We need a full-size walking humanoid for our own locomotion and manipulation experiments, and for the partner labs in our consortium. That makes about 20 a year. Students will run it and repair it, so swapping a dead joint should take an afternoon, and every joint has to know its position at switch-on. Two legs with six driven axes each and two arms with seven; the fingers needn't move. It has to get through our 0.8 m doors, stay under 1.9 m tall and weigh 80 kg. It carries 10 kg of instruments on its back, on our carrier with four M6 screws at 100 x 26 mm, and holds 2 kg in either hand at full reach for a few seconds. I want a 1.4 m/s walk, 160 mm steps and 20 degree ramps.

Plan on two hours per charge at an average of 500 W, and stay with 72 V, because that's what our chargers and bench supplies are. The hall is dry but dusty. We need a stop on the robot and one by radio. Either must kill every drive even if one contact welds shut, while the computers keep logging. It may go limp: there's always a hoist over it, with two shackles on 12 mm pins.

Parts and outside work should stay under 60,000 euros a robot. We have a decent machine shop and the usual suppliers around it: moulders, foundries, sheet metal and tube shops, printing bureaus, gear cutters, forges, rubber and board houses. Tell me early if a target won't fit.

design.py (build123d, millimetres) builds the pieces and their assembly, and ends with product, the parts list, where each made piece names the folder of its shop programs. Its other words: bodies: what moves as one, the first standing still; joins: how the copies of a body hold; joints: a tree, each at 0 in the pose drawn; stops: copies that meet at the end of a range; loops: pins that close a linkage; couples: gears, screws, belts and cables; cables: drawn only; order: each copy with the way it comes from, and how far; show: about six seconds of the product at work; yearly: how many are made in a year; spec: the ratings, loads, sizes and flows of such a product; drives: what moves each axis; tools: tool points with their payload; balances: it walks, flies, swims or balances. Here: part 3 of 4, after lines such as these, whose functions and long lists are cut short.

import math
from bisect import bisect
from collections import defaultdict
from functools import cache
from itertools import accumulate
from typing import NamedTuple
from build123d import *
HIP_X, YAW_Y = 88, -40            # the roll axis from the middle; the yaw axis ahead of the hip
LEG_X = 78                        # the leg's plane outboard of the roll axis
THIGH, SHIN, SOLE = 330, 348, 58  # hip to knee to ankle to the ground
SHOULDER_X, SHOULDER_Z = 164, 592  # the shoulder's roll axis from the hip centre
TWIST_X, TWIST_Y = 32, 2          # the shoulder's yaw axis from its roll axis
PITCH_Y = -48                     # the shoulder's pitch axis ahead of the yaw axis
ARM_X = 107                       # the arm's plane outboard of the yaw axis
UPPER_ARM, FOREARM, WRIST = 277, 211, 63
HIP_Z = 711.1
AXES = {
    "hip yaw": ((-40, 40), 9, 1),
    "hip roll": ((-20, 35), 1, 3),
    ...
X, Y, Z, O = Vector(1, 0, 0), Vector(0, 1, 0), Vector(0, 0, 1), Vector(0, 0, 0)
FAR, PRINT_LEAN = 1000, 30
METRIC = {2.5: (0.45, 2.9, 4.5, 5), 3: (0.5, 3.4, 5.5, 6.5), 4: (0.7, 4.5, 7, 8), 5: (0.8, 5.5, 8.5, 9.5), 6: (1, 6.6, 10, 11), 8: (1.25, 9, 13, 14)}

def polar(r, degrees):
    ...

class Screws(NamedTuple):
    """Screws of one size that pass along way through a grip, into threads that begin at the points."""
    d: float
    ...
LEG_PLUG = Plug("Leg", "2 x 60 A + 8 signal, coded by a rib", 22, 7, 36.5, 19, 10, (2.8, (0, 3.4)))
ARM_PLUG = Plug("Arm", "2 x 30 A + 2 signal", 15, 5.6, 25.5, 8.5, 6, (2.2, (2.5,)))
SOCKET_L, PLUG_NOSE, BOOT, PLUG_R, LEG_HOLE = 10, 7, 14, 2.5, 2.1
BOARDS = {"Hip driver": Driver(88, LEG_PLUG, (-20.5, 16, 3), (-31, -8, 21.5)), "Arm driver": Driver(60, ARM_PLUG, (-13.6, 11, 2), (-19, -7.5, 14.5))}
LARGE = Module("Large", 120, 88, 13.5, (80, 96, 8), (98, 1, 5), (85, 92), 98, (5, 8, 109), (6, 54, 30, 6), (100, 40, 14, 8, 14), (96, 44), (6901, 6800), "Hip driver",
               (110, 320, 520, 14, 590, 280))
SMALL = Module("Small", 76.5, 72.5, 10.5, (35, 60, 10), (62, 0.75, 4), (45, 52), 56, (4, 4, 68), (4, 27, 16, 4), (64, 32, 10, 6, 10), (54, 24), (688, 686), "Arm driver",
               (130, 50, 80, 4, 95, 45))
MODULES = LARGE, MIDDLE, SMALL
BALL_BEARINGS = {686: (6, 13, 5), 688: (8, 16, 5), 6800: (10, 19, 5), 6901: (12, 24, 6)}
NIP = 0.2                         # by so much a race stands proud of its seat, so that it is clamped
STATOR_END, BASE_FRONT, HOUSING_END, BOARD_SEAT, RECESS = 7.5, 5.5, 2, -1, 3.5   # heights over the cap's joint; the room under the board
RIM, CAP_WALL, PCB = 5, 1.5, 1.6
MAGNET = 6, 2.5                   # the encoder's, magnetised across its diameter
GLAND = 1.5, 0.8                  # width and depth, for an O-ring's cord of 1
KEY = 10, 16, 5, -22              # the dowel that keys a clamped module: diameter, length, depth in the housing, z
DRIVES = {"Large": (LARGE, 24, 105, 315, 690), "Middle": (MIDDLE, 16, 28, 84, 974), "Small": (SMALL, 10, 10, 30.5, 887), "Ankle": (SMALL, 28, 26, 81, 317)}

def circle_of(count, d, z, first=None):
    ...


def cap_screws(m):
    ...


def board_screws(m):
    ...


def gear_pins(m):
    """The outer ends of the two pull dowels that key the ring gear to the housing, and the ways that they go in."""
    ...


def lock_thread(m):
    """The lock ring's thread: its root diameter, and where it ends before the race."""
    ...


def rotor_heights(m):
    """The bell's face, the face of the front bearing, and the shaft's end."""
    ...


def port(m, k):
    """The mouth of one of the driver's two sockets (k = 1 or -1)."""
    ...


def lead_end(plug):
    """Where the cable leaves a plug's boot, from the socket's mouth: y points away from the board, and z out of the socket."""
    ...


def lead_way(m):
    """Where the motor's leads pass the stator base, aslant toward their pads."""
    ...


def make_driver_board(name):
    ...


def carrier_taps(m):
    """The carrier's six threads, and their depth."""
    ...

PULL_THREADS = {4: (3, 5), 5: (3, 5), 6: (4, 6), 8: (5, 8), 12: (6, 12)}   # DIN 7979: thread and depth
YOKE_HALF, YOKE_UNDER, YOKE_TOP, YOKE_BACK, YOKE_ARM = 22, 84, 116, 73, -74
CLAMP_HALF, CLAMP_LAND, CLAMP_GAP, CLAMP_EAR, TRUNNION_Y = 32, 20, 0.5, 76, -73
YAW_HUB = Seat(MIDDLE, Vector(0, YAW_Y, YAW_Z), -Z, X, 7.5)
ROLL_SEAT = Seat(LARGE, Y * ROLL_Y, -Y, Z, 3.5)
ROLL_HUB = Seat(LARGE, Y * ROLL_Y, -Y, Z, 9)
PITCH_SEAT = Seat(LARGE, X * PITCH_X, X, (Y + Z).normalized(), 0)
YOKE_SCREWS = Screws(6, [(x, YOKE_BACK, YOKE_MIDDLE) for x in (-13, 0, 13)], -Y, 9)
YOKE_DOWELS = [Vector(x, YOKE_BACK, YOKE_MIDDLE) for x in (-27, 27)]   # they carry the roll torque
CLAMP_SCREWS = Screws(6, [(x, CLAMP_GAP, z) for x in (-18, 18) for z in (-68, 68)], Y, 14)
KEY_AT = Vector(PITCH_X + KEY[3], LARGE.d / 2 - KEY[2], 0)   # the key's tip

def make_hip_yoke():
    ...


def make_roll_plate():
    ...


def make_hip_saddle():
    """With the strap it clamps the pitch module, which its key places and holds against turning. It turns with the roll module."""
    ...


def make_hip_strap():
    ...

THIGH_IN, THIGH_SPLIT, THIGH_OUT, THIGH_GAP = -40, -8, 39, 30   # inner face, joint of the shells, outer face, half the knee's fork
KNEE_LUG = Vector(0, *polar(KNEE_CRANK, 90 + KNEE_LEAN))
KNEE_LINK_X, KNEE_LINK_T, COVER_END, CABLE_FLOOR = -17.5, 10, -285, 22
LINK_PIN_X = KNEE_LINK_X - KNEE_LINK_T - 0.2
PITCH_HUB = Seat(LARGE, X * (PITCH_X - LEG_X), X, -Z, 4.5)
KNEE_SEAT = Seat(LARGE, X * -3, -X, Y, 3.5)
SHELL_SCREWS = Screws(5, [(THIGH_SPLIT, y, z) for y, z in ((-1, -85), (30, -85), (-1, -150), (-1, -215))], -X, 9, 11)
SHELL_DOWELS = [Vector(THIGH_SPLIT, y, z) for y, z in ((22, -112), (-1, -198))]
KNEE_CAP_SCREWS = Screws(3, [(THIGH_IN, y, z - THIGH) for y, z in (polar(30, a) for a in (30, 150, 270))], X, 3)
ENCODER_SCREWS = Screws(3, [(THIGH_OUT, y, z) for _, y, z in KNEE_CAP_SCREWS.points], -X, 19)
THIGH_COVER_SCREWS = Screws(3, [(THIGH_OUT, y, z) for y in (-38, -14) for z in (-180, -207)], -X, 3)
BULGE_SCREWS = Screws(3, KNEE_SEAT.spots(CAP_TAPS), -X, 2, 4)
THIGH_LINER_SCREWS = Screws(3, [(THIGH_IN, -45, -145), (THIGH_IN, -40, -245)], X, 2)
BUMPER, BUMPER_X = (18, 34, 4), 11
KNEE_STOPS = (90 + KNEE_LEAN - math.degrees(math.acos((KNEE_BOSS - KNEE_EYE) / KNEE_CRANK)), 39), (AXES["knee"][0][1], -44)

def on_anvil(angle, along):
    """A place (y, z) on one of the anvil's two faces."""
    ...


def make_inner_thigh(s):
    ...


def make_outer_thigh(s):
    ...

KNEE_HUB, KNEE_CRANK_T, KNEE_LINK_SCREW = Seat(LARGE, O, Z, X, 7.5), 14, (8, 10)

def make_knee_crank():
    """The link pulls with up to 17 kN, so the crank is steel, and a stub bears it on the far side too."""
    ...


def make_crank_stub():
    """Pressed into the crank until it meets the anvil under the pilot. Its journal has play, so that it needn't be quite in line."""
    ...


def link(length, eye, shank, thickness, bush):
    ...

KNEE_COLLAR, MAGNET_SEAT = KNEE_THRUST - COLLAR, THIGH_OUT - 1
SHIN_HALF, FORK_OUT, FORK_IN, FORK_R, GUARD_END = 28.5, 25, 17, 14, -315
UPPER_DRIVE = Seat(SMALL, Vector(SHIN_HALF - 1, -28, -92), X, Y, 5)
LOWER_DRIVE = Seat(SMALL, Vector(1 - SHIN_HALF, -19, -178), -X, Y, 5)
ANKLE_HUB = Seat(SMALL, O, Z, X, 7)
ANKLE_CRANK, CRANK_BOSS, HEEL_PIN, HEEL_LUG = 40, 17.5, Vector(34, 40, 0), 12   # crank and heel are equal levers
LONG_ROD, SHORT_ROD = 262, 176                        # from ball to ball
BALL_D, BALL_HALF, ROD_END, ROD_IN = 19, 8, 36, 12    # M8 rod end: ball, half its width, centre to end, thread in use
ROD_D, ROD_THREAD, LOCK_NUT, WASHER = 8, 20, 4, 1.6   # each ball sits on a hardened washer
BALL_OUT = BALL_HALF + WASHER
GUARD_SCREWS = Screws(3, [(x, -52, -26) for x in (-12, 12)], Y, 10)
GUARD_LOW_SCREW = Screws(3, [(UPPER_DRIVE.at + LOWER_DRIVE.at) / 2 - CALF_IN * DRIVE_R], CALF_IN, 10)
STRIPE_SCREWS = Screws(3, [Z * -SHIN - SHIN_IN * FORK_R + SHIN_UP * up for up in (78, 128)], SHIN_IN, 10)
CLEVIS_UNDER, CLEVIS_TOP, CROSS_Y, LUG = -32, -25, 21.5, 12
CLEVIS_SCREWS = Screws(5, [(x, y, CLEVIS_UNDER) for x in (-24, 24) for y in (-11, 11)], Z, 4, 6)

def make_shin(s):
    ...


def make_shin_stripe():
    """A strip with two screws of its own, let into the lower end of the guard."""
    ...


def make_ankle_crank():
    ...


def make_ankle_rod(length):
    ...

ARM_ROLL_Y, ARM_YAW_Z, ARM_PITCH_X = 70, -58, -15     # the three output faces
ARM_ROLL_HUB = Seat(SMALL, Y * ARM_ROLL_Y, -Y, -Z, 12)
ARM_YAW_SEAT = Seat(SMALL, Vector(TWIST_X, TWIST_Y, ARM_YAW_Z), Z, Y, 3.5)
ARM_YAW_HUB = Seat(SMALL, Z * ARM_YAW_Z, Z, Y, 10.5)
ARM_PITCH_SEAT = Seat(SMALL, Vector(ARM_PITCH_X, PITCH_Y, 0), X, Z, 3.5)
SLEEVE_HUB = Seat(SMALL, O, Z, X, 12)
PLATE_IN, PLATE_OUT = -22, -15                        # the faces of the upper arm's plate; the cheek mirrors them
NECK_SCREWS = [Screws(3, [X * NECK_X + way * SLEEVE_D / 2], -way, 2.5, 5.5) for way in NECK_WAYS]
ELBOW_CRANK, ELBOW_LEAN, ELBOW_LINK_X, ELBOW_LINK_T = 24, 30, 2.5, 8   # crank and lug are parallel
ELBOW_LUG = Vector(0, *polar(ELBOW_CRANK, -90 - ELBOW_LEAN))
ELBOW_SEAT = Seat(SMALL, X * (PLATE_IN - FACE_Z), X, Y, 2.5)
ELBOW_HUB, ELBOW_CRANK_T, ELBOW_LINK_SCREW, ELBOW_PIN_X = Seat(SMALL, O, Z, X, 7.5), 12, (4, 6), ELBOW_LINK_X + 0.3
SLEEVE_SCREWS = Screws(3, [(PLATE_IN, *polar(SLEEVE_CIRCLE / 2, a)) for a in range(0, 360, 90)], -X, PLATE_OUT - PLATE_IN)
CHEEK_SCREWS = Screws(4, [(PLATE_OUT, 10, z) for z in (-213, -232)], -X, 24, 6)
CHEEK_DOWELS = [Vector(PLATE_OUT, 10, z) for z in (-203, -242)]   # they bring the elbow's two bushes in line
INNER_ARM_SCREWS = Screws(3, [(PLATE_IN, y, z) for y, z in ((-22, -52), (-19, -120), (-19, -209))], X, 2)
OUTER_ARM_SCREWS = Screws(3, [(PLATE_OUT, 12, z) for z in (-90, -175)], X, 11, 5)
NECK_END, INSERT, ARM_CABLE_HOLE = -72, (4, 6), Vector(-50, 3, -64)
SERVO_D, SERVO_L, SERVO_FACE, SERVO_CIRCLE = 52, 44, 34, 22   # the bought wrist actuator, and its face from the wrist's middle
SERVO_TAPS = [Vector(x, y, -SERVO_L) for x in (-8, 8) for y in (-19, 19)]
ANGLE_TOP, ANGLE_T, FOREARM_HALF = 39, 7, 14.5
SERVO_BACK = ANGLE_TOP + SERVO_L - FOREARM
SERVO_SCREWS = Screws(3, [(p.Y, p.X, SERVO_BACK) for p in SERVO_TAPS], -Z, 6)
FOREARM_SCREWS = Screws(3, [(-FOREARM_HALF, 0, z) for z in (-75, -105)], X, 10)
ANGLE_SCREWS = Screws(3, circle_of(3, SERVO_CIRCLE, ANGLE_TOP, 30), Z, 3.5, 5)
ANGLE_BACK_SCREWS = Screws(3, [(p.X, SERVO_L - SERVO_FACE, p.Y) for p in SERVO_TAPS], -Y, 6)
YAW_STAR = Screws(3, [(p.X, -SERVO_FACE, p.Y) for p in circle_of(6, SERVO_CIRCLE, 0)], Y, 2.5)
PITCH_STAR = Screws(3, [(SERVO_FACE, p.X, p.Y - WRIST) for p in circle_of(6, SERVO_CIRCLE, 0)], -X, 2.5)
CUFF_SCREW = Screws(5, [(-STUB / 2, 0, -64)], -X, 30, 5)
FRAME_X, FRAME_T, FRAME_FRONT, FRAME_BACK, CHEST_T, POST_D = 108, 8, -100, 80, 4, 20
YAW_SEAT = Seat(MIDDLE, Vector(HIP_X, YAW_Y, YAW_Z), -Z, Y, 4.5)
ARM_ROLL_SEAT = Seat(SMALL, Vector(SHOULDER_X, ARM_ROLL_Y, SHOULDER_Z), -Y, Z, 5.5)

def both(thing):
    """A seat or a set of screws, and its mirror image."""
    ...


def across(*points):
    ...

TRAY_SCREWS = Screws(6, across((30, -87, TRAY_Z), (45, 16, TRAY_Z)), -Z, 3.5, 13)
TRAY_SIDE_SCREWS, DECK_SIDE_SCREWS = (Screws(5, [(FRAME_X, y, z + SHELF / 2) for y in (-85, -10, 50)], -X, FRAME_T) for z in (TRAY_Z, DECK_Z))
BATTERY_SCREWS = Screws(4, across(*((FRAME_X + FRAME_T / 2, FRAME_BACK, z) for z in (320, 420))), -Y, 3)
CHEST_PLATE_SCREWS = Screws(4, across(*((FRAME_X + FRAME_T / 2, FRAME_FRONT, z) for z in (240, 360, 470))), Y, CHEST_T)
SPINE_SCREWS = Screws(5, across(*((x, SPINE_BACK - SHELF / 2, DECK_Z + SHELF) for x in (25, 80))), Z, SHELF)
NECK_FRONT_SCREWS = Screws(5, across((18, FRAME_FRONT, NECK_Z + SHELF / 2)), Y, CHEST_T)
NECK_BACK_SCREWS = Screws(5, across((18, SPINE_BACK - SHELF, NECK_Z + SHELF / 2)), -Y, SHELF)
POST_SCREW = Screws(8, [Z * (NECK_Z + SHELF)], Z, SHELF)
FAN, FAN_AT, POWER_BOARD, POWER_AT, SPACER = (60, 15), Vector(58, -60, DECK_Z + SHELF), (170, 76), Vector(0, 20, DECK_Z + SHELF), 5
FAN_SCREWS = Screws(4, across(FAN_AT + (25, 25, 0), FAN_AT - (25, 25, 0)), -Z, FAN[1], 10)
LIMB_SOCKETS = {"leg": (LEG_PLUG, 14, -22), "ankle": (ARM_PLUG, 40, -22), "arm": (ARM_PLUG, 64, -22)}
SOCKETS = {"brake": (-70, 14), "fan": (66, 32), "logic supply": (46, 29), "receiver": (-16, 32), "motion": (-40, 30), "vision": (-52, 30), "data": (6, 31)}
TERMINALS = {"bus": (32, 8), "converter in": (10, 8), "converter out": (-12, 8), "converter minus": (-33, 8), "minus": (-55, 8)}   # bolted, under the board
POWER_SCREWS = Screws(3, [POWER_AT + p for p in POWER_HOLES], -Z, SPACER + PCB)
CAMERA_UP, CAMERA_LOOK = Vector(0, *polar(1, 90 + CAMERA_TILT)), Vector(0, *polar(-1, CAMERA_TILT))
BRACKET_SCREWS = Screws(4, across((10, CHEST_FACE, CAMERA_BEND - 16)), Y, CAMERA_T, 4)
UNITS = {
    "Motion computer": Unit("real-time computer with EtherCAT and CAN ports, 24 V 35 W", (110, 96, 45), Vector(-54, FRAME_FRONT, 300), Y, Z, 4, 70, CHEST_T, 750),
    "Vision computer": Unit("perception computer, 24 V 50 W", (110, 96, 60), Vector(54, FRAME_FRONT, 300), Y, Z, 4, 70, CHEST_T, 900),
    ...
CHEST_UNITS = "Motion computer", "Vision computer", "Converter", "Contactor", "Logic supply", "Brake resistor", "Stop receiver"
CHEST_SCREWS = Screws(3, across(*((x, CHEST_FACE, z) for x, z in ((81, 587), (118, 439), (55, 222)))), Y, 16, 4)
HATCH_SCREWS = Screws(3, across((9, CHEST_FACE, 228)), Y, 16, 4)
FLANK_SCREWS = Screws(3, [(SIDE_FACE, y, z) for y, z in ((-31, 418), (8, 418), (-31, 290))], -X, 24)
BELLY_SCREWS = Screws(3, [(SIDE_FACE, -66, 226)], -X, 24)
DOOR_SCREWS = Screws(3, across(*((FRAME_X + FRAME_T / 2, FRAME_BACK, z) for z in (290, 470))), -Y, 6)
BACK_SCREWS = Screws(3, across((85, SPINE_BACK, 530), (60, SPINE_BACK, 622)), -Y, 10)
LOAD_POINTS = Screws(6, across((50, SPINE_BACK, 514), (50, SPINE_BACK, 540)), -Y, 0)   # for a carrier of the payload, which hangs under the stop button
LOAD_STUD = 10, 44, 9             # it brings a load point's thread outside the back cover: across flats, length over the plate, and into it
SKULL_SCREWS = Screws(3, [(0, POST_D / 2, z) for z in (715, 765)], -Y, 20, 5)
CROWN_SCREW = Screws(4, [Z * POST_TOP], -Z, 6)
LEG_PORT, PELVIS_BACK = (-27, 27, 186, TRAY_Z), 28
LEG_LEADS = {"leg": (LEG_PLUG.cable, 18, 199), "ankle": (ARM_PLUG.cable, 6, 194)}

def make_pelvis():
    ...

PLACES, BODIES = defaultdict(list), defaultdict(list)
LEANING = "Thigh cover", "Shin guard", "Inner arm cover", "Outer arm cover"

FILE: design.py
JOINS, JOINTS, COUPLES, LOOPS, MOTORS, CABLES, STOPS, MOUTHS = [], [], [], [], [], [], [], {}


class Link(NamedTuple):
    """A body and its frame. On the right side (s = -1) every place and way is mirrored."""
    body: str
    frame: Location
    s: int = 1

    def own(self, v):
        return Vector(Vector(v).X * self.s, Vector(v).Y, Vector(v).Z)

    def point(self, p):
        return (self.frame * Pos(self.own(p))).position

    def way(self, v):
        return self.point(v) - self.frame.position

    def at(self, p, z=None, x=None):
        """A frame on the same body, for a piece that both sides share."""
        turned_to = Plane(self.own(p), x_dir=x and self.own(x), z_dir=self.own(z)).location if z else Pos(self.own(p))
        return Link(self.body, self.frame * turned_to)

    def moved(self, p):
        return Link(self.body, self.frame * Pos(self.own(p)), self.s)

    def on(self, seat):
        return self.at(seat.at, seat.out, seat.clock)

    def named(self, name):
        return f"{name} {'left' if self.s > 0 else 'right'}"

    def hinge(self, name, at, axis, angle=0, limits=None):
        """The next link, turned by angle about an axis through at."""
        axis = self.own(axis) * self.s
        frame = self.frame * Pos(self.own(at)) * Location((0, 0, 0), tuple(axis), angle)
        JOINTS.append({"name": name, "type": "hinge", "on": self.body, "moves": name, "at": list(frame.position), "axis": list(self.way(self.own(axis))),
                       **({"range": [v - angle for v in limits]} if limits else {})})
        return Link(name, frame, self.s)

    def next(self, axis_name, at, axis):
        limits, left, right = AXES[axis_name]
        return self.hinge(self.named(axis_name), at, axis, left if self.s > 0 else right, limits)


def copy(link, piece, **joined):
    PLACES[piece].append(link.frame * Rot(PRINT_LEAN * piece.startswith(LEANING), 0, 0))
    name = f"{piece}-{len(PLACES[piece])}"
    BODIES[link.body].append(name)
    JOINS.extend([name, other, how] for how, others in joined.items() for other in ([others] if isinstance(others, str) else others))
    return name


class Bench(list):
    """The steps of an assembly, or of a group that is built aside."""

    def step(self, names, way=None, travel=60):
        self.append({"put": names, **({"from": [round(v, 6) for v in way], "travel": travel} if way and self else {})})
        return names

    def put(self, link, piece, way=None, travel=60, **joined):
        return self.step([copy(link, piece, **joined)], way and link.way(way), travel)[0]

    def screw(self, link, screws, travel=None):
        names = [copy(link.at(p, -screws.way), f"Screw M{screws.d}x{screws.length}") for p in screws.heads]
        return self.step(names, link.way(-screws.way), travel or screws.length + 2)

    def bring(self, name, group, way, travel=60):
        self.append({"group": name, "steps": group})
        self.append({"put": ["@" + name], **({"from": [round(v, 6) for v in way], "travel": travel} if len(self) > 1 else {})})

    def bearing(self, fixed, turning, number, way, travel, seat):
        """Both rings of a ball bearing; gives the inner one."""
        return self.step([copy(fixed, f"Bearing {number} outer", press=seat), copy(turning, f"Bearing {number} inner")], fixed.way(way), travel)[1]


def on_port(link, m, k):
    """The frame of one of a module's sockets, and of its plug."""
    return link.at(port(m, k), X, -Y)


def module(kind, joint, fixed, turning, drives=None, **more):
    """Builds a module between two frames; gives its steps and its housing."""
    m, ratio, rated, peak, speed = DRIVES[kind]
    n, bench, motor, driver = m.name, Bench(), Bench(), Bench()
    axis = next(j["axis"] for j in JOINTS if j["name"] == joint)
    spinning = fixed.hinge(joint + " rotor", O, Z * math.copysign(1, fixed.way(Z).dot(Vector(axis))))
    _, top, end = rotor_heights(m)
    housing = bench.put(fixed, f"{n} housing")
    race = bench.step([copy(fixed, f"{n} outer race", press=housing), copy(turning, f"{n} inner race")], fixed.way(-Z), m.length)[1]
    bench.put(fixed, f"{n} lock ring", -Z, m.length)
    bench.put(fixed, f"{n} seal", Z, 10, press=housing)
    flange = bench.put(turning, f"{n} flange", Z, 20, press=race)
    bench.put(turning.at(circle_of(1, m.output[1], -8, 0)[0]), f"Dowel {m.output[3]}x12", Z, 15, press=flange)
    carrier = bench.step([copy(fixed, f"{kind} ring gear", press=housing), copy(turning, f"{kind} carrier", press=[flange, race])], fixed.way(-Z), m.length)[1]
    for at, way in gear_pins(m):
        pin(bench, fixed, f"{m.output[3]}x{m.gear[4]}", at, way, housing, kind="Pull dowel")
    base = motor.put(fixed, f"{n} stator base")
    heights = top - BALL_BEARINGS[m.bearings[0]][2], end
    inner = [motor.bearing(fixed.at(Z * z), spinning.at(Z * z), b, Z, 30, base) for b, z in reversed(list(zip(m.bearings, heights)))]
    shaft = motor.put(spinning, f"{n} rotor shaft", Z, 40, press=inner)
    coils = motor.step([copy(fixed, f"{n} stator", glue=base), copy(spinning, f"{n} rotor", press=shaft)], fixed.way(Z), 45)
    sun = motor.put(spinning, f"{kind} sun", Z, 20, press=shaft)   # an anvil backs the shaft's bare end
    motor.put(spinning.at(Z * (end - MAGNET[1])), "Encoder magnet", -Z, 10, glue=shaft)
    if m != SMALL:
        motor.put(fixed.at(Z * (m.joint + BASE_FRONT - 1.75)), f"{n} O-ring", Z, 50)
    bench.bring(joint + " motor", motor, fixed.way(-Z), 55)
    on_seat = fixed.at(Z * (m.joint + BOARD_SEAT), -Z, X)
    bench.put(on_seat, m.board + " pad", Z, 10, glue=base)
    board = driver.put(on_seat, m.board)
    for k in 1, -1:
        MOUTHS[joint, k] = driver.put(on_port(fixed, m, k), m.plug.name + " socket", Y, 10, solder=board)
    bench.bring(joint + " driver", driver, fixed.way(-Z), 10)
    bench.screw(fixed, board_screws(m))
    if m != SMALL:
        bench.put(fixed.at(Z * (m.joint - GLAND[1] / 2)), "Cap seal", -Z, 15)
    bench.put(fixed, f"{n} cap", -Z, 15)
    bench.screw(fixed, cap_screws(m))
    COUPLES.append({"follows": spinning.body, "drive": joint, "ratio": ratio, "between": [sun, carrier], "unit": True})
    MOTORS.append({"joint": drives or joint, "by": coils, "rated": rated, "peak": peak, "speed": speed, "brake": False, **more})
    cable(3, (fixed, *(lead_way(m) + X * (BASE_FRONT - 1.5 - z) + Z * (z - BASE_FRONT) for z in (STATOR_END, BOARD_SEAT))), finish="red silicone")
    return bench, housing


class Mouth(NamedTuple):
    """A place where a cable runs a set way."""
    at: tuple
    way: Vector


def cable(d, *stretches, finish="black rubber"):
    """Lays a cable along stretches: a link and the places on it."""
    stops = [(link, *(p if isinstance(p, Mouth) else (p, None))) for link, *places in stretches for p in places]
    at = [link.point(p) for link, p, _ in stops]
    runs = [(b - a).normalized() for a, b in zip(at, at[1:])]
    ways = [link.way(v) if v else runs[max(k - 1, 0)] + runs[min(k, len(runs) - 1)] for k, (link, _, v) in enumerate(stops)]
    CABLES.append({"d": d, "finish": finish, "through": [[stop[0].body, list(p), list(v.normalized())] for stop, p, v in zip(stops, at, ways)]})


ORDER = Bench()
TORSO = Link("torso", Pos(0, 0, HIP_Z))
BODIES["torso"] = []
LINKS = {}


def drive(bench, kind, link, seat, child, hub, mount=True, **more):
    """Builds a module and screws it to its link."""
    steps, housing = module(kind, child.body, link.on(seat), child.on(hub), **more)
    bench.bring(child.body + " module", steps, link.way(-seat.out), seat.m.length if kind in ("Middle", "Ankle") else 15)
    if mount:
        bench.screw(link, seat.mounting)
    return housing


def plug_in(bench, link, seat, child, *pieces):
    """The plugs of a module's two leads go in from outside; pieces names them where they aren't the plain ones."""
    for k, piece in zip((link.s, -link.s), pieces or [seat.m.plug.name + " plug"] * 2):
        bench.put(on_port(link.on(seat), seat.m, k), piece, Z, 30, press=MOUTHS[child.body, k])


def pin(bench, link, size, start, way, into, travel=None, kind="Dowel"):
    """A dowel that is pressed in along way until it begins at start."""
    return bench.put(link.at(start, way), f"{kind} {size}", -Z, travel or int(size.split("x")[1]) + 2, press=into)


def bush(bench, link, size, start, way, into):
    return bench.put(link.at(start, way), f"Bush {size}", -Z, 15, press=into)


def link_screw(bench, link, size, at, out):
    bench.put(link.at(at, out), "Wafer screw M{}x{}".format(*size), Z, size[1] + 2)


def parallelogram(name, upper, lower, axis, lug):
    """The crank that stays parallel to the lower link, and the bar between them."""
    angle = AXES[name][1 if upper.s > 0 else 2]
    lever = upper.hinge(upper.named(name + " crank"), O, axis, angle)
    bar = lever.hinge(upper.named(name + " link"), lug, axis, -angle)
    LOOPS.append({"between": [bar.body, lower.body], "at": list(lower.point(lug)), "axis": list(lower.way(X))})
    return lever, bar


def ankle_rod(bench, name, shin, foot, seat, length):
    """One of the ankle's two drives, with its crank; gives what its rod needs."""
    way = seat.out
    heel = Vector(way.X * (HEEL_PIN.X + BALL_OUT), HEEL_PIN.Y, 0)
    top = Vector(way.X * (CRANK_BOSS + BALL_OUT), ANKLE_CRANK, 0)
    q = shin.own((shin.frame.inverse() * Pos(foot.point(heel))).position) - seat.at
    reach = math.hypot(q.Y, q.Z)
    angle = math.atan2(q.Z, q.Y) + math.acos((reach ** 2 + ANKLE_CRANK ** 2 + (q.X - top.X) ** 2 - length ** 2) / (2 * reach * ANKLE_CRANK))
    lever = shin.hinge(shin.named(name + " ankle crank"), seat.at, X, math.degrees(angle))
    hub = lever.at(O, way, Y)
    drive(bench, "Ankle", shin, seat, hub, ANKLE_HUB,
          drives=shin.named("ankle pitch" if name == "upper" else "ankle roll"), **{"with": shin.named("ankle roll" if name == "upper" else "ankle pitch")})
    plug_in(bench, shin, seat, hub, "CAN terminator" if name == "upper" else "Arm plug", "Arm plug")
    bench.put(hub, "Ankle crank", Z, 15)
    bench.screw(hub, ANKLE_HUB.driving)
    a, b = lever.point(top), foot.point(heel)
    up = (a - b).normalized()
    across_rod = (shin.way(X) + foot.way(X)).normalized()
    bar = Link(shin.named(name + " ankle rod"), Plane(a, x_dir=across_rod - up * across_rod.dot(up), z_dir=up).location)
    JOINTS.append({"name": bar.body, "type": "ball", "on": lever.body, "moves": bar.body, "at": list(a), "axis": list(shin.way(X))})
    LOOPS.append({"between": [bar.body, foot.body], "at": list(b), "axis": list(foot.way(X)), "type": "ball"})
    group = Bench()
    group.put(bar.at(Z * (ROD_END - ROD_IN - length)), "Long rod" if length == LONG_ROD else "Short rod")
    for end, owner, at in ((bar, lever, top), (bar.at(Z * -length, -Z, X), foot, heel)):
        group.put(end.at(Z * (-ROD_END - LOCK_NUT)), "Lock nut", Z, 18)
        group.step([copy(end, "Rod end"), copy(owner.at(at, X), "Rod ball")], end.way(Z), 15)
    return bar, group, way, [(owner, Screws(ROD_D, [at - way * BALL_OUT], -way, BALL_HALF + BALL_OUT, 12.5)) for owner, at in ((lever, top), (foot, heel))]


def lower_leg(shin):
    cross = shin.next("ankle pitch", Z * -SHIN, -X)
    foot = cross.next("ankle roll", O, Y)
    bench, shoe = Bench(), Bench()
    frame = bench.put(shin, shin.named("Shin"))
    for way in X, -X:
        bush(bench, shin, "12x8", Z * -SHIN - way * FORK_OUT, way, frame)
    cover(bench, shin, "Shin stripe", -Y, STRIPE_SCREWS, travel=30)
    rods = [ankle_rod(bench, name, shin, foot, seat, length) for name, seat, length in (("upper", UPPER_DRIVE, LONG_ROD), ("lower", LOWER_DRIVE, SHORT_ROD))]
    cover(bench, shin, "Shin guard", -Y, GUARD_SCREWS, GUARD_LOW_SCREW)
    plate = shoe.put(foot, "Foot plate")
    clevis = shoe.put(foot, "Foot clevis", Z, 20)
    shoe.screw(foot, CLEVIS_SCREWS)
    shoe.put(foot, "Shoe", Z, 70, glue=plate)
    for sole in "Toe sole", "Heel sole":
        shoe.put(foot, sole, -Z, 10, glue=plate)
    for way in Y, -Y:
        bush(shoe, foot, "12x12", -way * (CROSS_Y + 0.2 + LUG), way, clevis)
    block = shoe.put(cross, "Ankle cross", Z, 30)
    for way in Y, -Y:
        pin(shoe, cross, "12x24", -way * (CROSS_Y + 12.5), way, block, kind="Pull dowel")
    bench.bring(foot.body, shoe, shin.way(-Z), 60)
    pin(bench, cross, "12x50", X * FORK_OUT, -X, block)
    for rod_link, group, way, bolts in rods:
        for owner, screws in bolts:
            bench.put(owner.at(screws.points[0], way), "Washer", Z, 10)
        bench.bring(rod_link.body, group, shin.way(way), 30)
        for owner, screws in bolts:
            bench.screw(owner, screws)
    bench.put(shin.at(KNEE_LUG, X), "Link pin", -Z, 50, press=frame)
    axle = bench.put(shin.at(O, X), "Knee pin", Z, 80, press=frame)
    bench.put(shin.at(X * MAGNET_SEAT, X), "Encoder magnet", Z, 10, glue=axle)
    return bench, frame


def hip(s):
    side = Link("torso", TORSO.frame, s)
    yoke = side.next("hip yaw", (HIP_X, YAW_Y, 0), Z).moved(Y * -YAW_Y)
    LINKS[s] = {"side": side, "yoke": yoke}
    drive(ORDER, "Middle", side, YAW_SEAT, yoke.at(O), YAW_HUB)
    plug_in(ORDER, side, YAW_SEAT, yoke)

def leg(s):
    yoke = LINKS[s]["yoke"]
    clamp = yoke.next("hip roll", O, -Y)
    thigh = clamp.next("hip pitch", X * LEG_X, -X)
    shin = thigh.next("knee", Z * -THIGH, X)
    lever, bar = parallelogram("knee", thigh, shin, X, KNEE_LUG)
    LINKS[s].update(clamp=clamp, thigh=thigh, shin=shin)
    arch = ORDER.put(yoke, "Hip yoke", -Z, 30)
    ORDER.screw(yoke, YAW_HUB.driving)
    bush(ORDER, yoke, "12x12", Y * (YOKE_ARM - 13), Y, arch)
    bench = Bench()
    bench.put(yoke, "Roll plate")
    drive(bench, "Large", yoke, ROLL_SEAT, clamp, ROLL_HUB)
    saddle = bench.put(clamp.at(O), "Hip saddle", -Y, 30)
    bench.screw(clamp, ROLL_HUB.driving)
    pin(bench, clamp, "{}x{}".format(*KEY), KEY_AT, Y, saddle)
    housing = drive(bench, "Large", clamp, PITCH_SEAT, thigh, PITCH_HUB, mount=False)
    plug_in(bench[-2]["steps"], clamp, PITCH_SEAT, thigh)   # while the roll plate isn't in their way yet
    bench[-1].update({"from": list(clamp.way(-Y)), "travel": 70})
    strap = bench.put(clamp.at(O), "Hip strap", -Y, 70, clamp=housing)
    JOINS.append([saddle, housing, "clamp"])
    bench.screw(clamp, CLAMP_SCREWS)
    ORDER.bring(clamp.body, bench, yoke.way(-Z), 160)
    ORDER.screw(yoke, YOKE_SCREWS)
    for p in YOKE_DOWELS:
        pin(ORDER, yoke, "8x20", p + Y * YOKE_SCREWS.grip, -Y, arch, kind="Pull dowel")
    pin(ORDER, clamp, "12x24", Y * (TRUNNION_Y - 13), Y, strap, kind="Pull dowel")
    plug_in(ORDER, yoke, ROLL_SEAT, clamp)
    inner = ORDER.put(thigh, thigh.named("Inner thigh"), X, 30)
    ORDER.screw(thigh, PITCH_HUB.driving)
    for p in SHELL_DOWELS:
        pin(ORDER, thigh, "6x12", p + X * 6, -X, inner)
    for z in 0, -THIGH:
        ORDER.put(thigh.at((-THIGH_GAP, 0, z), -X), "Flanged bush", -Z, 15, press=inner)
    bench, strut = Bench(), Bench()
    outer = bench.put(thigh, thigh.named("Outer thigh"))
    bench.put(thigh.at((THIGH_GAP, 0, -THIGH), X), "Flanged bush", -Z, 15, press=outer)
    hub = lever.at(KNEE_SEAT.at, -X, KNEE_LUG.normalized())
    bumpers = [bench.put(thigh.at((BUMPER_X, *on_anvil(angle, along)), Vector(0, *polar(-1, angle)), Vector(0, *polar(1, angle + 90))), "Knee bumper", Z, 8, glue=outer)
               for angle, along in KNEE_STOPS]
    drive(bench, "Large", thigh, KNEE_SEAT, hub, KNEE_HUB, drives=shin.body)
    web = Bench()
    web.put(hub, "Crank stub", Z, 20, press=web.put(hub, "Knee crank"))
    bench.bring(thigh.named("crank and stub"), web, hub.way(Z), 20)
    bench.screw(hub, KNEE_HUB.driving)
    calf, bone = lower_leg(shin)
    bench.bring(shin.body, calf, thigh.way(-X), 100)
    STOPS.extend({"joint": shin.body, "at": end - AXES["knee"][1 if s > 0 else 2], "between": [bone, bumper]} for end, bumper in zip(AXES["knee"][0], bumpers))
    on_bar = bar.at(X * KNEE_LINK_X, -X, -Z)
    eyes = strut.put(on_bar, "Knee link")
    for x in 0, THIGH:
        bush(strut, on_bar, "16x10", Vector(x, 0, KNEE_LINK_T), -Z, eyes)
    bench.bring(bar.body, strut, shin.way(-X), 30)
    for link in lever, shin:
        link_screw(bench, link, KNEE_LINK_SCREW, KNEE_LUG + X * LINK_PIN_X, -X)
    ORDER.bring(lever.body, bench, thigh.way(X), 150)
    ORDER.screw(thigh, SHELL_SCREWS)
    ORDER.put(thigh.at((THIGH_IN, 0, -THIGH), -X, Z), "Knee cap", Z, 15)
    ORDER.screw(thigh, KNEE_CAP_SCREWS)
    bench, on_knee = Bench(), thigh.at((THIGH_OUT, 0, -THIGH), X, Z)
    bench.put(on_knee, "Knee encoder", -Z, 25, glue=bench.put(on_knee, "Encoder housing"))
    ORDER.bring(thigh.named("knee encoder"), bench, thigh.way(X), 20)
    ORDER.screw(thigh, ENCODER_SCREWS)
    cover(ORDER, thigh, thigh.named("Thigh cover"), X, THIGH_COVER_SCREWS, BULGE_SCREWS, travel=130)
    plug_in(ORDER, thigh, KNEE_SEAT, lever)
    cover(ORDER, thigh, thigh.named("Thigh liner"), -X, THIGH_LINER_SCREWS, travel=50)


def cover(bench, link, piece, way, *fixings, travel=100, **joined):
    name = bench.put(link, piece, way, travel, **joined)
    for screws in fixings:
        bench.screw(link, screws, 50)
    return name


def unit(bench, name):
    u = UNITS[name]
    bench.put(TORSO.at(u.at, u.out, u.along), name, Z, 100 if name == "Inertial unit" else 15)
    bench.screw(TORSO, u.screws)


def servo(bench, joint, fixed, turning, way):
    """A bought wrist actuator."""
    parts = bench.step([copy(fixed, "Servo case"), copy(turning, "Servo output")], way, 60)
    MOTORS.append({"joint": joint, "by": parts, "rated": 4, "peak": 12, "speed": 690, "brake": False})


def wrist(fore, bench):
    twist = fore.next("forearm roll", Z * -FOREARM, Z)
    bracket = twist.next("wrist yaw", O, Y)
    hand = bracket.next("wrist pitch", Z * -WRIST, -X)
    LINKS[fore.s].update(twist=twist, bracket=bracket, hand=hand)
    servo(bench, twist.body, fore.at(Z * (ANGLE_TOP - FOREARM), -Z, -Y), twist.at(Z * ANGLE_TOP, -Z, X), fore.way(-Z))
    bench.screw(fore, SERVO_SCREWS)
    shell = Bench()
    shell.put(fore, fore.named("Forearm cap"), Z, 60, glue=shell.put(fore, fore.named("Forearm cover")))
    bench.bring(fore.named("forearm cover"), shell, fore.way(Z), 210)
    bench.screw(fore, FOREARM_SCREWS, 30)
    bench.put(twist, "Wrist angle", -Z, 20)
    bench.screw(twist, ANGLE_SCREWS)
    servo(bench, bracket.body, twist.at(Y * -SERVO_FACE, -Y, X), bracket.at(Y * -SERVO_FACE, -Y, X), twist.way(-Y))
    bench.screw(twist, ANGLE_BACK_SCREWS)
    bench.put(bracket, bracket.named("Wrist bracket"), -Y, 70)
    bench.screw(bracket, YAW_STAR)
    group, under = Bench(), hand.at(O, -Z, Y * -fore.s)
    group.put(under, "Wrist angle")
    group.put(hand.at(O, Z, X), "Cuff", -Z, 20)
    group.screw(under, ANGLE_SCREWS)
    group.put(hand, hand.named("Hand"), -Z, 30)
    group.screw(hand, CUFF_SCREW)
    servo(group, hand.body, hand.at(X * SERVO_FACE, X, -Y), bracket.at((SERVO_FACE, 0, -WRIST), X, Y), hand.way(X))
    group.screw(under, ANGLE_BACK_SCREWS)
    bench.bring(hand.body, group, bracket.way(-Z), 70)
    bench.screw(bracket, PITCH_STAR)


def arm(s):
    side = LINKS[s]["side"]
    roll = side.next("shoulder roll", (SHOULDER_X, 0, SHOULDER_Z), -Y)
    yaw = roll.next("shoulder yaw", (TWIST_X, TWIST_Y, 0), Z)
    upper = yaw.next("shoulder pitch", (ARM_X, PITCH_Y, 0), -X)
    fore = upper.next("elbow", Z * -UPPER_ARM, -X)
    lever, bar = parallelogram("elbow", upper, fore, -X, ELBOW_LUG)
    LINKS[s].update(roll=roll, yaw=yaw, upper=upper, fore=fore)
    drive(ORDER, "Ankle", side, ARM_ROLL_SEAT, roll, ARM_ROLL_HUB)
    bench = Bench()
    bench.put(roll, roll.named("Roll bracket"))
    drive(bench, "Ankle", roll, ARM_YAW_SEAT, yaw, ARM_YAW_HUB)
    ORDER.append({"group": roll.body, "steps": bench})
    ORDER.append({"put": ["@" + roll.body], "path": [list(roll.way(Y * -9.5)), list(roll.way(X * 150))]})
    ORDER.screw(roll, ARM_ROLL_HUB.driving)
    bench, sleeve = Bench(), upper.at(X * (ARM_PITCH_X - ARM_X), X, Y)
    bench.put(yaw, yaw.named("Yaw arm"))
    drive(bench, "Ankle", yaw, ARM_PITCH_SEAT, sleeve, SLEEVE_HUB)
    ORDER.append({"group": yaw.body, "steps": bench})
    ORDER.append({"put": ["@" + yaw.body], "path": [list(yaw.way(Z * 10)), list(yaw.way(X * 150))]})
    ORDER.screw(yaw, ARM_YAW_HUB.driving)
    ORDER.put(sleeve, "Shoulder sleeve", Z, 20)
    ORDER.screw(sleeve, SLEEVE_HUB.driving)
    ORDER.put(upper, upper.named("Inner arm cover"), X, 60)
    bench, forearm, strut = Bench(), Bench(), Bench()
    plate = bench.put(upper, upper.named("Arm plate"))
    hub = lever.at(ELBOW_SEAT.at, X, ELBOW_LUG.normalized())
    drive(bench, "Small", upper, ELBOW_SEAT, hub, ELBOW_HUB, drives=fore.body)
    bench.put(hub, "Elbow crank", Z, 15)
    bench.screw(hub, ELBOW_HUB.driving)
    bush(bench, upper, "10x7", (PLATE_OUT, 0, -UPPER_ARM), -X, plate)
    for p in CHEEK_DOWELS:
        pin(bench, upper, "4x12", p + X * 6, -X, plate)
    frame = forearm.put(fore, fore.named("Forearm frame"))
    wrist(fore, forearm)
    on_bar = bar.at(X * ELBOW_LINK_X, -X, -Z)
    eyes = strut.put(on_bar, "Elbow link")
    for x in 0, UPPER_ARM:
        bush(strut, on_bar, "8x8", Vector(x, 0, ELBOW_LINK_T), -Z, eyes)
    forearm.bring(bar.body, strut, upper.way(Z), 60)
    pin(forearm, fore, "8x28", ELBOW_LUG + X * 14, -X, frame)
    bench.bring(fore.body, forearm, upper.way(X), 60)
    link_screw(bench, lever, ELBOW_LINK_SCREW, ELBOW_LUG + X * ELBOW_PIN_X, X)
    cheek = cover(bench, upper, upper.named("Elbow cheek"), X, CHEEK_SCREWS, travel=50)
    bush(bench, upper, "10x7", (-PLATE_IN, 0, -UPPER_ARM), -X, cheek)
    pin(bench, fore, "10x45", X * 22.5, -X, frame)   # on the bench, where an anvil backs the plate
    ORDER.bring(lever.body, bench, upper.way(X), 90)
    ORDER.screw(upper, SLEEVE_SCREWS)
    for screws in INNER_ARM_SCREWS, *NECK_SCREWS:
        ORDER.screw(upper, screws, 30)
    for link, seat, child in (side, ARM_ROLL_SEAT, roll), (roll, ARM_YAW_SEAT, yaw), (yaw, ARM_PITCH_SEAT, upper):
        plug_in(ORDER, link, seat, child)
    ORDER[-2:] = [{"put": step["put"], "path": [list(yaw.way(Z * 24)), list(yaw.way((120, 0, 50)))]} for step in ORDER[-2:]]   # in under the shoulder's rim
    plug_in(ORDER, upper, ELBOW_SEAT, lever, "Arm plug", "Wrist plug")
    bench = Bench()
    shell = bench.put(upper, upper.named("Outer arm cover"))
    bench.put(upper, upper.named("Elbow cap"), -Y, 30, glue=shell)
    for p in OUTER_ARM_SCREWS.points:
        bench.put(upper.at(p, -X), "Insert", Z, 10, glue=shell)
    ORDER.bring(upper.named("outer arm cover"), bench, upper.way(X), 70)
    ORDER.screw(upper, OUTER_ARM_SCREWS, 35)


def outlet(limb, s=1):
    """The mouth of a limb's socket on the power board."""
    _, x, y = LIMB_SOCKETS[limb]
    return POWER_AT + (s * x, y, SPACER + PCB + SOCKET_L)


def torso():
    cover(ORDER, TORSO, "Battery tray", Z, TRAY_SCREWS)
    for s in 1, -1:
        ORDER.put(TORSO.at(X * (s - 1) * (FRAME_X + FRAME_T / 2)), "Side plate", X * s, 20)
        ORDER.screw(LINKS[s]["side"], TRAY_SIDE_SCREWS)
    unit(ORDER, "Battery dock")
    bench, power = Bench(), Bench()
    bench.put(TORSO, "Deck")
    cover(bench, TORSO, "Shoulder plate", Z, SPINE_SCREWS)
    unit(bench, "Stop button")
    for p in LOAD_POINTS.points:
        bench.put(TORSO.at(p, Y), "Load stud", Z, 12)
    for p in across(FAN_AT):
        bench.put(TORSO.at(p), "Fan", Z, 20)
    bench.screw(TORSO, FAN_SCREWS)
    bench.step([copy(TORSO.at(p), "Spacer") for p in POWER_SCREWS.points], Z, 10)
    board = power.put(TORSO.at(POWER_AT + Z * SPACER), "Power board")
    outlets = [(plug, TORSO.at(outlet(limb, s), Z, -X)) for limb, (plug, *_) in LIMB_SOCKETS.items() for s in (1, -1)]
    headers = [power.put(at, plug.name + " header", Z, 10, solder=board) for plug, at in outlets]
    bench.bring("power board", power, Z, 30)
    bench.screw(TORSO, POWER_SCREWS)
    for (plug, at), header in zip(outlets, headers):
        bench.put(at, plug.name + " plug", Z, 20, press=header)
    neck = Bench()
    neck.put(TORSO, "Neck plate")
    cover(neck, TORSO, "Neck post", Z, POST_SCREW)
    bench.bring("neck", neck, Z, 60)
    bench.screw(TORSO, NECK_BACK_SCREWS)
    ORDER.bring("deck", bench, Z, 60)
    for s in 1, -1:
        ORDER.screw(LINKS[s]["side"], DECK_SIDE_SCREWS)
    bench, camera = Bench(), Bench()
    bench.put(TORSO, "Chest plate")
    for name in CHEST_UNITS:
        unit(bench, name)
    camera.put(TORSO, "Camera bracket")
    unit(camera, "Depth camera")
    bench.bring("camera", camera, -Y, 20)
    bench.screw(TORSO, BRACKET_SCREWS)
    ORDER.bring("electronics", bench, -Y, 80)
    ORDER.screw(TORSO, CHEST_PLATE_SCREWS)
    ORDER.screw(TORSO, NECK_FRONT_SCREWS)
    for s in 1, -1:
        side = LINKS[s]["side"]
        cover(ORDER, side, side.named("Flank"), X, FLANK_SCREWS)
    cover(ORDER, TORSO, "Belly cover", -Y, *both(BELLY_SCREWS))
    bench = Bench()
    chest = bench.put(TORSO, "Chest cover")
    panel = bench.put(TORSO, "Chest panel", -Z, 10, glue=chest)
    bench.put(TORSO, "Camera hood", -Y, 20, glue=[chest, panel])
    for s in 1, -1:
        side = LINKS[s]["side"]
        bench.put(side, side.named("Chest wing"), X, 10, glue=chest)
        bench.put(side, side.named("Shoulder rim"), X + Z * 0.05, 120, glue=chest)
    ORDER.bring("chest", bench, -Y, 170)
    ORDER.screw(TORSO, CHEST_SCREWS, 50)
    cover(ORDER, TORSO, "Hatch", -Y, HATCH_SCREWS, travel=40)
    bench = Bench()
    back = bench.put(TORSO, "Back cover")
    for s in 1, -1:
        side = LINKS[s]["side"]
        bench.put(side, side.named("Rear rim"), X + Z * 0.05, 120, glue=back)
    ORDER.bring("back", bench, Y, 100)
    ORDER.screw(TORSO, BACK_SCREWS, 50)
    cover(ORDER, TORSO, "Battery", Y, BATTERY_SCREWS, travel=140)
    cover(ORDER, TORSO, "Battery door", Y, DOOR_SCREWS, travel=40)
    bench = Bench()
    bench.put(TORSO, "Skull", Z, 40, glue=bench.put(TORSO, "Collar"))
    ORDER.bring("head", bench, Z, 330)
    ORDER.screw(TORSO, SKULL_SCREWS, 50)
    cover(ORDER, TORSO, "Face mask", Z - Y, CROWN_SCREW, travel=200)


PELVIS = ORDER.put(TORSO, "Pelvis")
ORDER.put(TORSO, "Leg grommet", Z, 30, glue=PELVIS)
unit(ORDER, "Inertial unit")
for s in 1, -1:
    hip(s)
for s in 1, -1:
    leg(s)
torso()
for s in 1, -1:
    arm(s)


# ---------------------------------------------------------------- cables
LEG_D, ARM_D = LEG_PLUG.cable, ARM_PLUG.cable


def leaving(seat, k):
    """Where a cable leaves one of a module's plugs."""
    _, away, out = lead_end(seat.m.plug)
    return Mouth(seat.spots([port(seat.m, k) + (out, 0, -away)])[0], seat.clock)


def entering(seat, k):
    return Mouth(leaving(seat, k).at, -seat.clock)


def limb_lead(limb):
    _, away, out = lead_end(LIMB_SOCKETS[limb][0])
    return Mouth(outlet(limb) + (0, -away, out), Z)


def leg_port(limb):
    _, x, z = LEG_LEADS[limb]
    return [Mouth((x, y, z), Y) for y in (PELVIS_BACK - 8, PELVIS_BACK)]


def socket(name):
    """Where a cable leaves a small plug on the power board."""
    return Mouth(POWER_AT + (*SOCKETS[name], SPACER + PCB + 8), Z)


def terminal(name):
    return Mouth(POWER_AT + (*TERMINALS[name], SPACER - 7), -Z)


def down(x, y, *heights):
    return [Mouth((x, y, z), -Z) for z in heights]


def limb_cables(side, yoke, clamp, thigh, shin, roll, yaw, upper, fore, twist, bracket, hand):
    """Each loop over a joint is long enough for its whole range."""
    # The leg's 72 V, from driver to driver: hip yaw, roll, pitch, knee
    cable(LEG_D, (side, limb_lead("leg"), (18, -19, 579), (24, -51, 583), (26, -73, 558), (20, -62, 509), (16, -44, 476), *down(18, -30, 400, 240),
                  (18, -17, 209), *leg_port("leg"), (13, 98, 189), (48, 118, 185), (82, 97, 191), entering(YAW_SEAT, -1)))
    cable(LEG_D, (side, leaving(YAW_SEAT, 1), (103, 93, 199)), (yoke, (31, 166, 190), (26, 188, 144), entering(ROLL_SEAT, -1)))
    cable(LEG_D, (yoke, leaving(ROLL_SEAT, 1), (-35, 168, 122), (-54, 150, 155), (-65, 108, 158)), (clamp, (-63, 77, 114), entering(PITCH_SEAT, -1)))
    cable(LEG_D, (clamp, leaving(PITCH_SEAT, 1), (-39, 82, 95), (-22, 113, 112), (9, 151, 117), (82, 199, 87)), (thigh, (69, 159, 67), entering(KNEE_SEAT, -1)))
    # The ankle's 24 V passes under the thigh's cover, beside the knee encoder's lead
    cable(ARM_D, (side, limb_lead("ankle"), (29, -17, 563), (12, -49, 550), (6, -51, 489), *down(6, -30, 400, 240), (6, -19, 208), *leg_port("ankle"), (14, 63, 178)),
          (yoke, (-20, 89, 115), (7, 96, 89)), (clamp, (73, 108, 38)),
          (thigh, (59, 188, -54), (-1, 108, -97), Mouth((28, 16, -94), -Y), (25, -29, -121), *down(26, -26, -170, -205),
           (26, -20, -220), Mouth((26, -5, -226), Y), (32, 36, -238), (76, 81, -292)),
          (shin, (88, 92, -86), (58, 93, -156), entering(LOWER_DRIVE, -1)))
    cable(ARM_D, (shin, leaving(LOWER_DRIVE, 1), (30, 52, -177), (-7, 58, -140), (-33, 42, -109), entering(UPPER_DRIVE, -1)))
    cable(4, (thigh, leaving(KNEE_SEAT, 1), (68, 90, -32), (37, 57, -80), Mouth((35, 16, -94), -Y), (32, -13, -127), *down(34, -26, -170, -205), Mouth((35, -7, -224), Y),
              (41, 7, -230), (56, 7, -252), *down(THIGH_OUT + 23.5, 0, 52 - THIGH, 12 - THIGH)))
    # The arm's 24 V: shoulder roll, yaw, pitch, elbow, and the three wrist servos
    cable(ARM_D, (side, limb_lead("arm"), (79, 7, 584), (110, 35, 637), (132, 71, 669), (148, 117, 669), entering(ARM_ROLL_SEAT, 1)))
    cable(ARM_D, (side, leaving(ARM_ROLL_SEAT, -1), (214, 126, 672), (245, 106, 593)), (roll, (78, 103, -29), (46, 84, -112), entering(ARM_YAW_SEAT, 1)))
    cable(ARM_D, (roll, leaving(ARM_YAW_SEAT, -1), (34, 66, -129), (19, 71, -135), (-1, 58, -142), (-15, 40, -134)),
          (side, (129, 29, 496), (123, -4, 560), (154, 17, 636)), (yaw, (-44, -20, 97), entering(ARM_PITCH_SEAT, -1)))
    cable(ARM_D, (yaw, leaving(ARM_PITCH_SEAT, 1), (-67, -52, 75), (-27, -40, 94)), (upper, (-53, 60, 95), (-57, 105, 51), (-78, 103, 9), entering(ELBOW_SEAT, 1)))
    cable(5, (upper, leaving(ELBOW_SEAT, -1), (-83, 78, -24), (-79, 65, -55), (-68, 13, -52),
              Mouth(ARM_CABLE_HOLE, X - Z), Mouth(ARM_CABLE_HOLE + (X - Z) * 16, X - Z), *down(-28, 2, -104, -225), (-22, 23, -268)),
          (fore, (5, 33, -24), (-16, 30, -73), *down(0, 27.5, SERVO_BACK + 16, SERVO_BACK - 3)))
    cable(4, (fore, *down(0, 28.2, SERVO_BACK - 13), *down(2, 29, -168)), (twist, (-19, 73, -1), (-50, 42, -7), Mouth((-29, 2, 3), X)))
    cable(4, (twist, Mouth((-29, 2, -3), -X), (-53, 9, -10)), (bracket, (-55, 51, -35)), (hand, (-14, 58, 6), Mouth((-2, 29, 0), -Y)))


def torso_cables():
    # Single cores: 16 mm2 from the battery, 10 mm2 at the converter
    cable(8, (TORSO, Mouth((-86, -31, 385), Z), (-78, -26, 440), (-50, 11, 457), (1, 36, 454), (57, 14, 451), Mouth((80, -45, 452), -Y)), finish="red silicone")
    cable(8, (TORSO, terminal("bus"), (38, 8, 465), Mouth((48, -45, 452), -Y)), finish="red silicone")
    cable(8, (TORSO, terminal("minus"), (-61, 19, 473), (-88, -24, 443), Mouth((-98, -31, 385), -Z)))
    cable(6, (TORSO, terminal("converter in"), (-3, 12, 469), (-25, -20, 458), Mouth((-32, -50, 456), -Y)), finish="red silicone")
    cable(6, (TORSO, terminal("converter out"), (-19, 15, 474), (-38, -20, 466), Mouth((-44, -50, 466), -Y)), finish="red silicone")
    cable(6, (TORSO, terminal("converter minus"), (-40, 13, 473), (-54, -22, 466), Mouth((-58, -50, 466), -Y)))
    # The dock's tap and the logic rail, the brake resistor, the stop circuit, the computers and their sensors
    cable(4, (TORSO, Mouth((-78, -37, 372), X), (-51, -41, 388), (-13, -44, 439), (-11, -65, 499), (3, -64, 526), (35, -59, 539), Mouth((46, -75, 540), -Y)))
    cable(5, (TORSO, socket("logic supply"), (50, 26, 552), (55, -24, 566), Mouth((58, -75, 564), -Y)))
    cable(6, (TORSO, socket("brake"), (-63, 19, 543), (-55, -29, 557), Mouth((-56, -74, 556), -Y)))
    cable(3, (TORSO, socket("receiver"), (-12, 27, 545), (-3, -25, 560), Mouth((-4, -80, 560), -Y)))
    cable(4, (TORSO, Mouth(UNITS["Stop button"].at, -Y), Mouth((0, 56, 578), -Y), (0, -10, 574), Mouth((0, -80, 574), -Y)))
    cable(5, (TORSO, *down(14, -86, 525, 484), (16, -84, 451), Mouth((32, -84, 442), X)))
    cable(3, (TORSO, *down(-18, -86, 525, 496), (-10, -89, 461), *down(-11, -92, 355)))
    cable(4, (TORSO, socket("vision"), (-44, 28, 563), (-28, -26, 575), (-9, -65, 536), (7, -71, 469), *down(14, -66, 355)))
    cable(4, (TORSO, socket("motion"), (-39, 29, 552), (-33, -22, 564), (-15, -52, 526), (-6, -64, 462), *down(-10, -72, 355)))
    cable(6, (TORSO, socket("data"), (3, 30, 546), (-1, -22, 549), (0, -56, 509), (-3, -74, 451), *down(-10, -82, 355)))
    cable(4, (TORSO, *down(-30, -75, 245), Mouth((0, -75, 224), X), Mouth((30, -75, 245), Z)))
    cable(3, (TORSO, *down(-14, -64, 245), *down(0, -40, 190, 152)))
    cable(4, (TORSO, Mouth(UNITS["Depth camera"].at + X * 37, -CAMERA_LOOK), (22, -130, 462), Mouth((3, -102, 470), Y), (11, -79, 441), *down(22, -86, 355)))
    for links in LINKS.values():
        cable(3, (links["side"], socket("fan"), (71, 38, 530), (80, -5, 517), Mouth((82, -30, 510), -Y)))


torso_cables()
for links in LINKS.values():
    limb_cables(**links)

# ---------------------------------------------------------------- the pieces
PIECES = {}
AL7075, AL6061 = "aluminium 7075-T6", "aluminium 6061-T6"
BRIGHT, WHITE, DARK = "anodised aluminium", "#eeeee6 paint", "#4b505b paint"


def made(name, material, finish, both=False):
    for n in (name + " left", name + " right") if both else (name,):
        PIECES[n] = {"folder": n.lower().replace(" ", "_"), "material": material, "finish": finish}


def bought(name, what, **more):
    PIECES[name] = {"bought": what, **more}


def tapped(d, points, way, depth, male=False):
    return [{"male": male, "d": d, "pitch": METRIC[d][0], "from": list(Vector(p)), "to": list(Vector(p) + way * depth)} for p in points]


for m in MODULES:
    for part in ("housing", "flange", "lock ring", "stator base", "cap"):
        made(f"{m.name} {part}", AL7075 if part in ("flange", "lock ring") else AL6061, BRIGHT)
    for part, male in ("lock ring", True), ("housing", False):
        PIECES[f"{m.name} {part}"]["threads"] = [{"male": male, "d": m.lock[0], "pitch": m.lock[1], "from": [0, 0, m.gear_front + NIP * male], "to": [0, 0, lock_thread(m)[1] - NIP * male]}]
    made(f"{m.name} rotor shaft", "steel C45", "steel")
    for part in ("outer race", "inner race"):
        bought(f"{m.name} {part}", "crossed-roller bearing {} x {} x {}".format(*m.race), material="steel", finish="steel", grams=m.grams[0] / 2)
    bought(f"{m.name} seal", "rotary lip seal {} x {} x 4".format(*m.seal), material="rubber NBR", finish="black rubber", grams=m.seal[0] // 12)
    volts = 24 if m == SMALL else 72
    for part, grams, finish in zip(("stator", "rotor"), m.grams[4:], ("copper", "steel")):
        bought(f"{m.name} {part}", f"frameless outer-rotor torque motor {m.stator[0]} mm, {volts} V", material="steel", finish=finish, grams=grams)
    if m != SMALL:
        bought(f"{m.name} O-ring", f"ORING {m.d - 2 * RIM - 1.8:g}x1")
for kind, (m, ratio, _, peak, _) in DRIVES.items():
    for part, grams in zip(("ring gear", "carrier", "sun"), m.grams[1:4]):
        bought(f"{kind} {part}", f"planetary reducer set {m.gear[0]} mm, {ratio}:1, {peak} N m", material="steel", finish="steel", grams=grams)
    PIECES[f"{kind} carrier"]["threads"] = tapped(m.output[0], carrier_taps(m)[0], -Z, carrier_taps(m)[1])
for name, (_, plug, *_) in BOARDS.items():
    made(name, "FR4", "green")
    bought(name + " pad", f"thermal gap pad 6 W/mK, {RECESS} thick", material="silicone", finish="blue silicone")
    for part, what in ("socket", "board socket, right-angled"), ("header", "board socket, upright"), ("plug", "cable plug"):
        bought(f"{plug.name} {part}", f"keyed latching {what}, touch-proof, {plug.contacts}", material="PA6-GF30", finish="black plastic", grams=plug.width // 3)
for name, what in ("Wrist plug", "with a 10 A fuse"), ("CAN terminator", "with a 120 ohm terminator"):
    bought(name, f"keyed latching plug {what}, {ARM_PLUG.contacts}", material="PA6-GF30", finish="black plastic", grams=5)
for name in PLACES:
    kind, size = (*name.split(), "")[:2]
    if kind in ("Screw", "Dowel", "Bearing"):
        bought(name, {"Screw": "ISO4762 ", "Dowel": "ISO2338 ", "Bearing": "BEARING "}[kind] + size, **({"finish": "blackened steel"} if kind == "Screw" else {}))
    if kind == "Bush":
        bought(name, "self-lubricating bronze bush with PTFE liner " + size, material="phosphor bronze", finish="bronze")
    if kind == "Pull":
        thread, depth = PULL_THREADS[int(name.split()[2].split("x")[0])]
        bought(name, "hardened pull dowel DIN 7979 " + name.split()[2], material="steel", finish="steel", threads=tapped(thread, [O], Z, depth))
for d, length in KNEE_LINK_SCREW, ELBOW_LINK_SCREW:
    bought(f"Wafer screw M{d}x{length}", f"wafer-head socket screw M{d}x{length}", material="steel", finish="zinc steel", threads=tapped(d, [O], -Z, length, True))
bought("Flanged bush", "self-lubricating flanged bronze bush with PTFE liner 16 x 18 x 10", material="phosphor bronze", finish="bronze")
bought("Cap seal", f"ORING {BOARDS[LARGE.board].d + 3}x1")
bought("Leg grommet", "split cable grommet for 2 x 10 and 2 x 6 mm", material="rubber EPDM", finish="black rubber", grams=10)
bought("Encoder magnet", "MAGNET {}x{}".format(*MAGNET))
for name in ("Pelvis", "Hip yoke", "Roll plate", "Hip saddle", "Hip strap", "Ankle crank", "Elbow link", "Foot plate", "Load stud"):
    made(name, AL7075, BRIGHT)
for name in ("Knee cap", "Encoder housing", "Shoulder sleeve", "Wrist angle", "Battery tray", "Side plate", "Deck", "Shoulder plate", "Neck plate", "Neck post"):
    made(name, AL6061, BRIGHT)
for name in ("Roll bracket", "Yaw arm", "Arm plate", "Elbow cheek", "Forearm frame"):
    made(name, AL7075, BRIGHT, both=True)
for name in ("Inner thigh", "Outer thigh", "Shin"):
    made(name, AL7075, WHITE, both=True)
made("Wrist bracket", AL6061, WHITE, both=True)
made("Cuff", AL6061, WHITE)
made("Foot clevis", AL7075, "dark grey anodised aluminium")
PIECES["Load stud"]["threads"] = tapped(6, [O], -Z, LOAD_STUD[2], True)
for name in ("Knee pin", "Link pin", "Knee crank", "Crank stub", "Elbow crank"):
    made(name, "alloy steel 42CrMo4", "blackened steel")
for name in ("Knee link", "Ankle cross", "Long rod", "Short rod"):
    made(name, "alloy steel 42CrMo4", "nickel")
for name in ("Chest plate", "Camera bracket"):
    made(name, "aluminium 5052-H32", BRIGHT)
for name in ("Thigh cover", "Thigh liner", "Inner arm cover", "Outer arm cover", "Forearm cover", "Hand", "Chest wing"):
    made(name, "resin", WHITE, both=True)
for name in ("Elbow cap", "Forearm cap", "Flank", "Shoulder rim", "Rear rim"):
    made(name, "resin", DARK, both=True)
for name in ("Shin guard", "Chest cover", "Chest panel", "Camera hood", "Hatch", "Back cover", "Face mask"):
    made(name, "resin", WHITE)
for name in ("Shin stripe", "Shoe", "Belly cover", "Battery door", "Collar", "Skull"):
    made(name, "resin", DARK)
for name in ("Toe sole", "Heel sole", "Knee bumper"):
    made(name, "rubber NR", "dark grey rubber")
made("Power board", "FR4", "green")


for name, u in UNITS.items():
    bought(name, u.what, material="aluminium", finish="red plastic" if name == "Stop button" else "black plastic", grams=u.grams,
           threads=tapped(u.thread, [X * (k * u.spacing / 2) for k in (-1, 1)], Z, 2 * u.thread + 1))
bought("Battery", "lithium battery pack 72 V 16 Ah in a metal case, 130 A peak, with protection board, thermistor, 150 A fuse, on/off button and charging socket",
       material="aluminium", finish="light grey paint", grams=8200)
bought("Fan", "fan 60 x 15, 24 V 2 W", material="PBT-GF30", finish="black plastic", grams=40)
bought("Spacer", f"nylon spacer 3.2 x 6 x {SPACER}", material="PA6", finish="white plastic", grams=0.2)
bought("Insert", "INSERT M3x6")
bought("Lock nut", f"ISO4035 M{ROD_D}")
bought("Washer", f"ISO7089 M{ROD_D}")
SERVO, ROD_JOINT = "servo actuator 52 x 44, 24 V 100 W, 12 N m peak, with driver, absolute encoder and switched CAN terminator", f"rod end M{ROD_D}, high misalignment"
bought("Servo case", SERVO, material="aluminium", finish=BRIGHT, grams=240, threads=tapped(3, SERVO_TAPS, Z, 7))
bought("Servo output", SERVO, material="steel", finish="steel", grams=40, threads=tapped(3, circle_of(6, SERVO_CIRCLE, 0), -Z, 7))
bought("Rod end", ROD_JOINT, material="steel", finish="zinc steel", grams=32, threads=tapped(ROD_D, [Z * -ROD_END], Z, ROD_IN + 5))
bought("Rod ball", ROD_JOINT, material="steel", finish="chrome", grams=20)
bought("Knee encoder", "absolute magnetic encoder, 17 bit, SSI, 12 V 0.3 W", material="aluminium", finish="black plastic", grams=30)

if __name__ == "__main__":
    assembly = Compound(children=[
        *[at * make_pelvis() for at in PLACES["Pelvis"]],  # Pelvis
        *[at * make_driver_board("Hip driver") for at in PLACES["Hip driver"]],  # Hip driver
        *[at * make_hip_yoke() for at in PLACES["Hip yoke"]],  # Hip yoke
        *[at * make_roll_plate() for at in PLACES["Roll plate"]],  # Roll plate
        *[at * make_hip_saddle() for at in PLACES["Hip saddle"]],  # Hip saddle
        *[at * make_hip_strap() for at in PLACES["Hip strap"]],  # Hip strap
        *[at * make_inner_thigh(1) for at in PLACES["Inner thigh left"]],  # Inner thigh left
        *[at * make_outer_thigh(1) for at in PLACES["Outer thigh left"]],  # Outer thigh left
        *[at * make_knee_crank() for at in PLACES["Knee crank"]],  # Knee crank
        *[at * make_crank_stub() for at in PLACES["Crank stub"]],  # Crank stub
        *[at * make_shin(1) for at in PLACES["Shin left"]],  # Shin left
        *[at * make_shin_stripe() for at in PLACES["Shin stripe"]],  # Shin stripe
        *[at * make_driver_board("Arm driver") for at in PLACES["Arm driver"]],  # Arm driver
        *[at * make_ankle_crank() for at in PLACES["Ankle crank"]],  # Ankle crank
        *[at * make_ankle_rod(LONG_ROD) for at in PLACES["Long rod"]],  # Long rod
        *[at * make_ankle_rod(SHORT_ROD) for at in PLACES["Short rod"]],  # Short rod
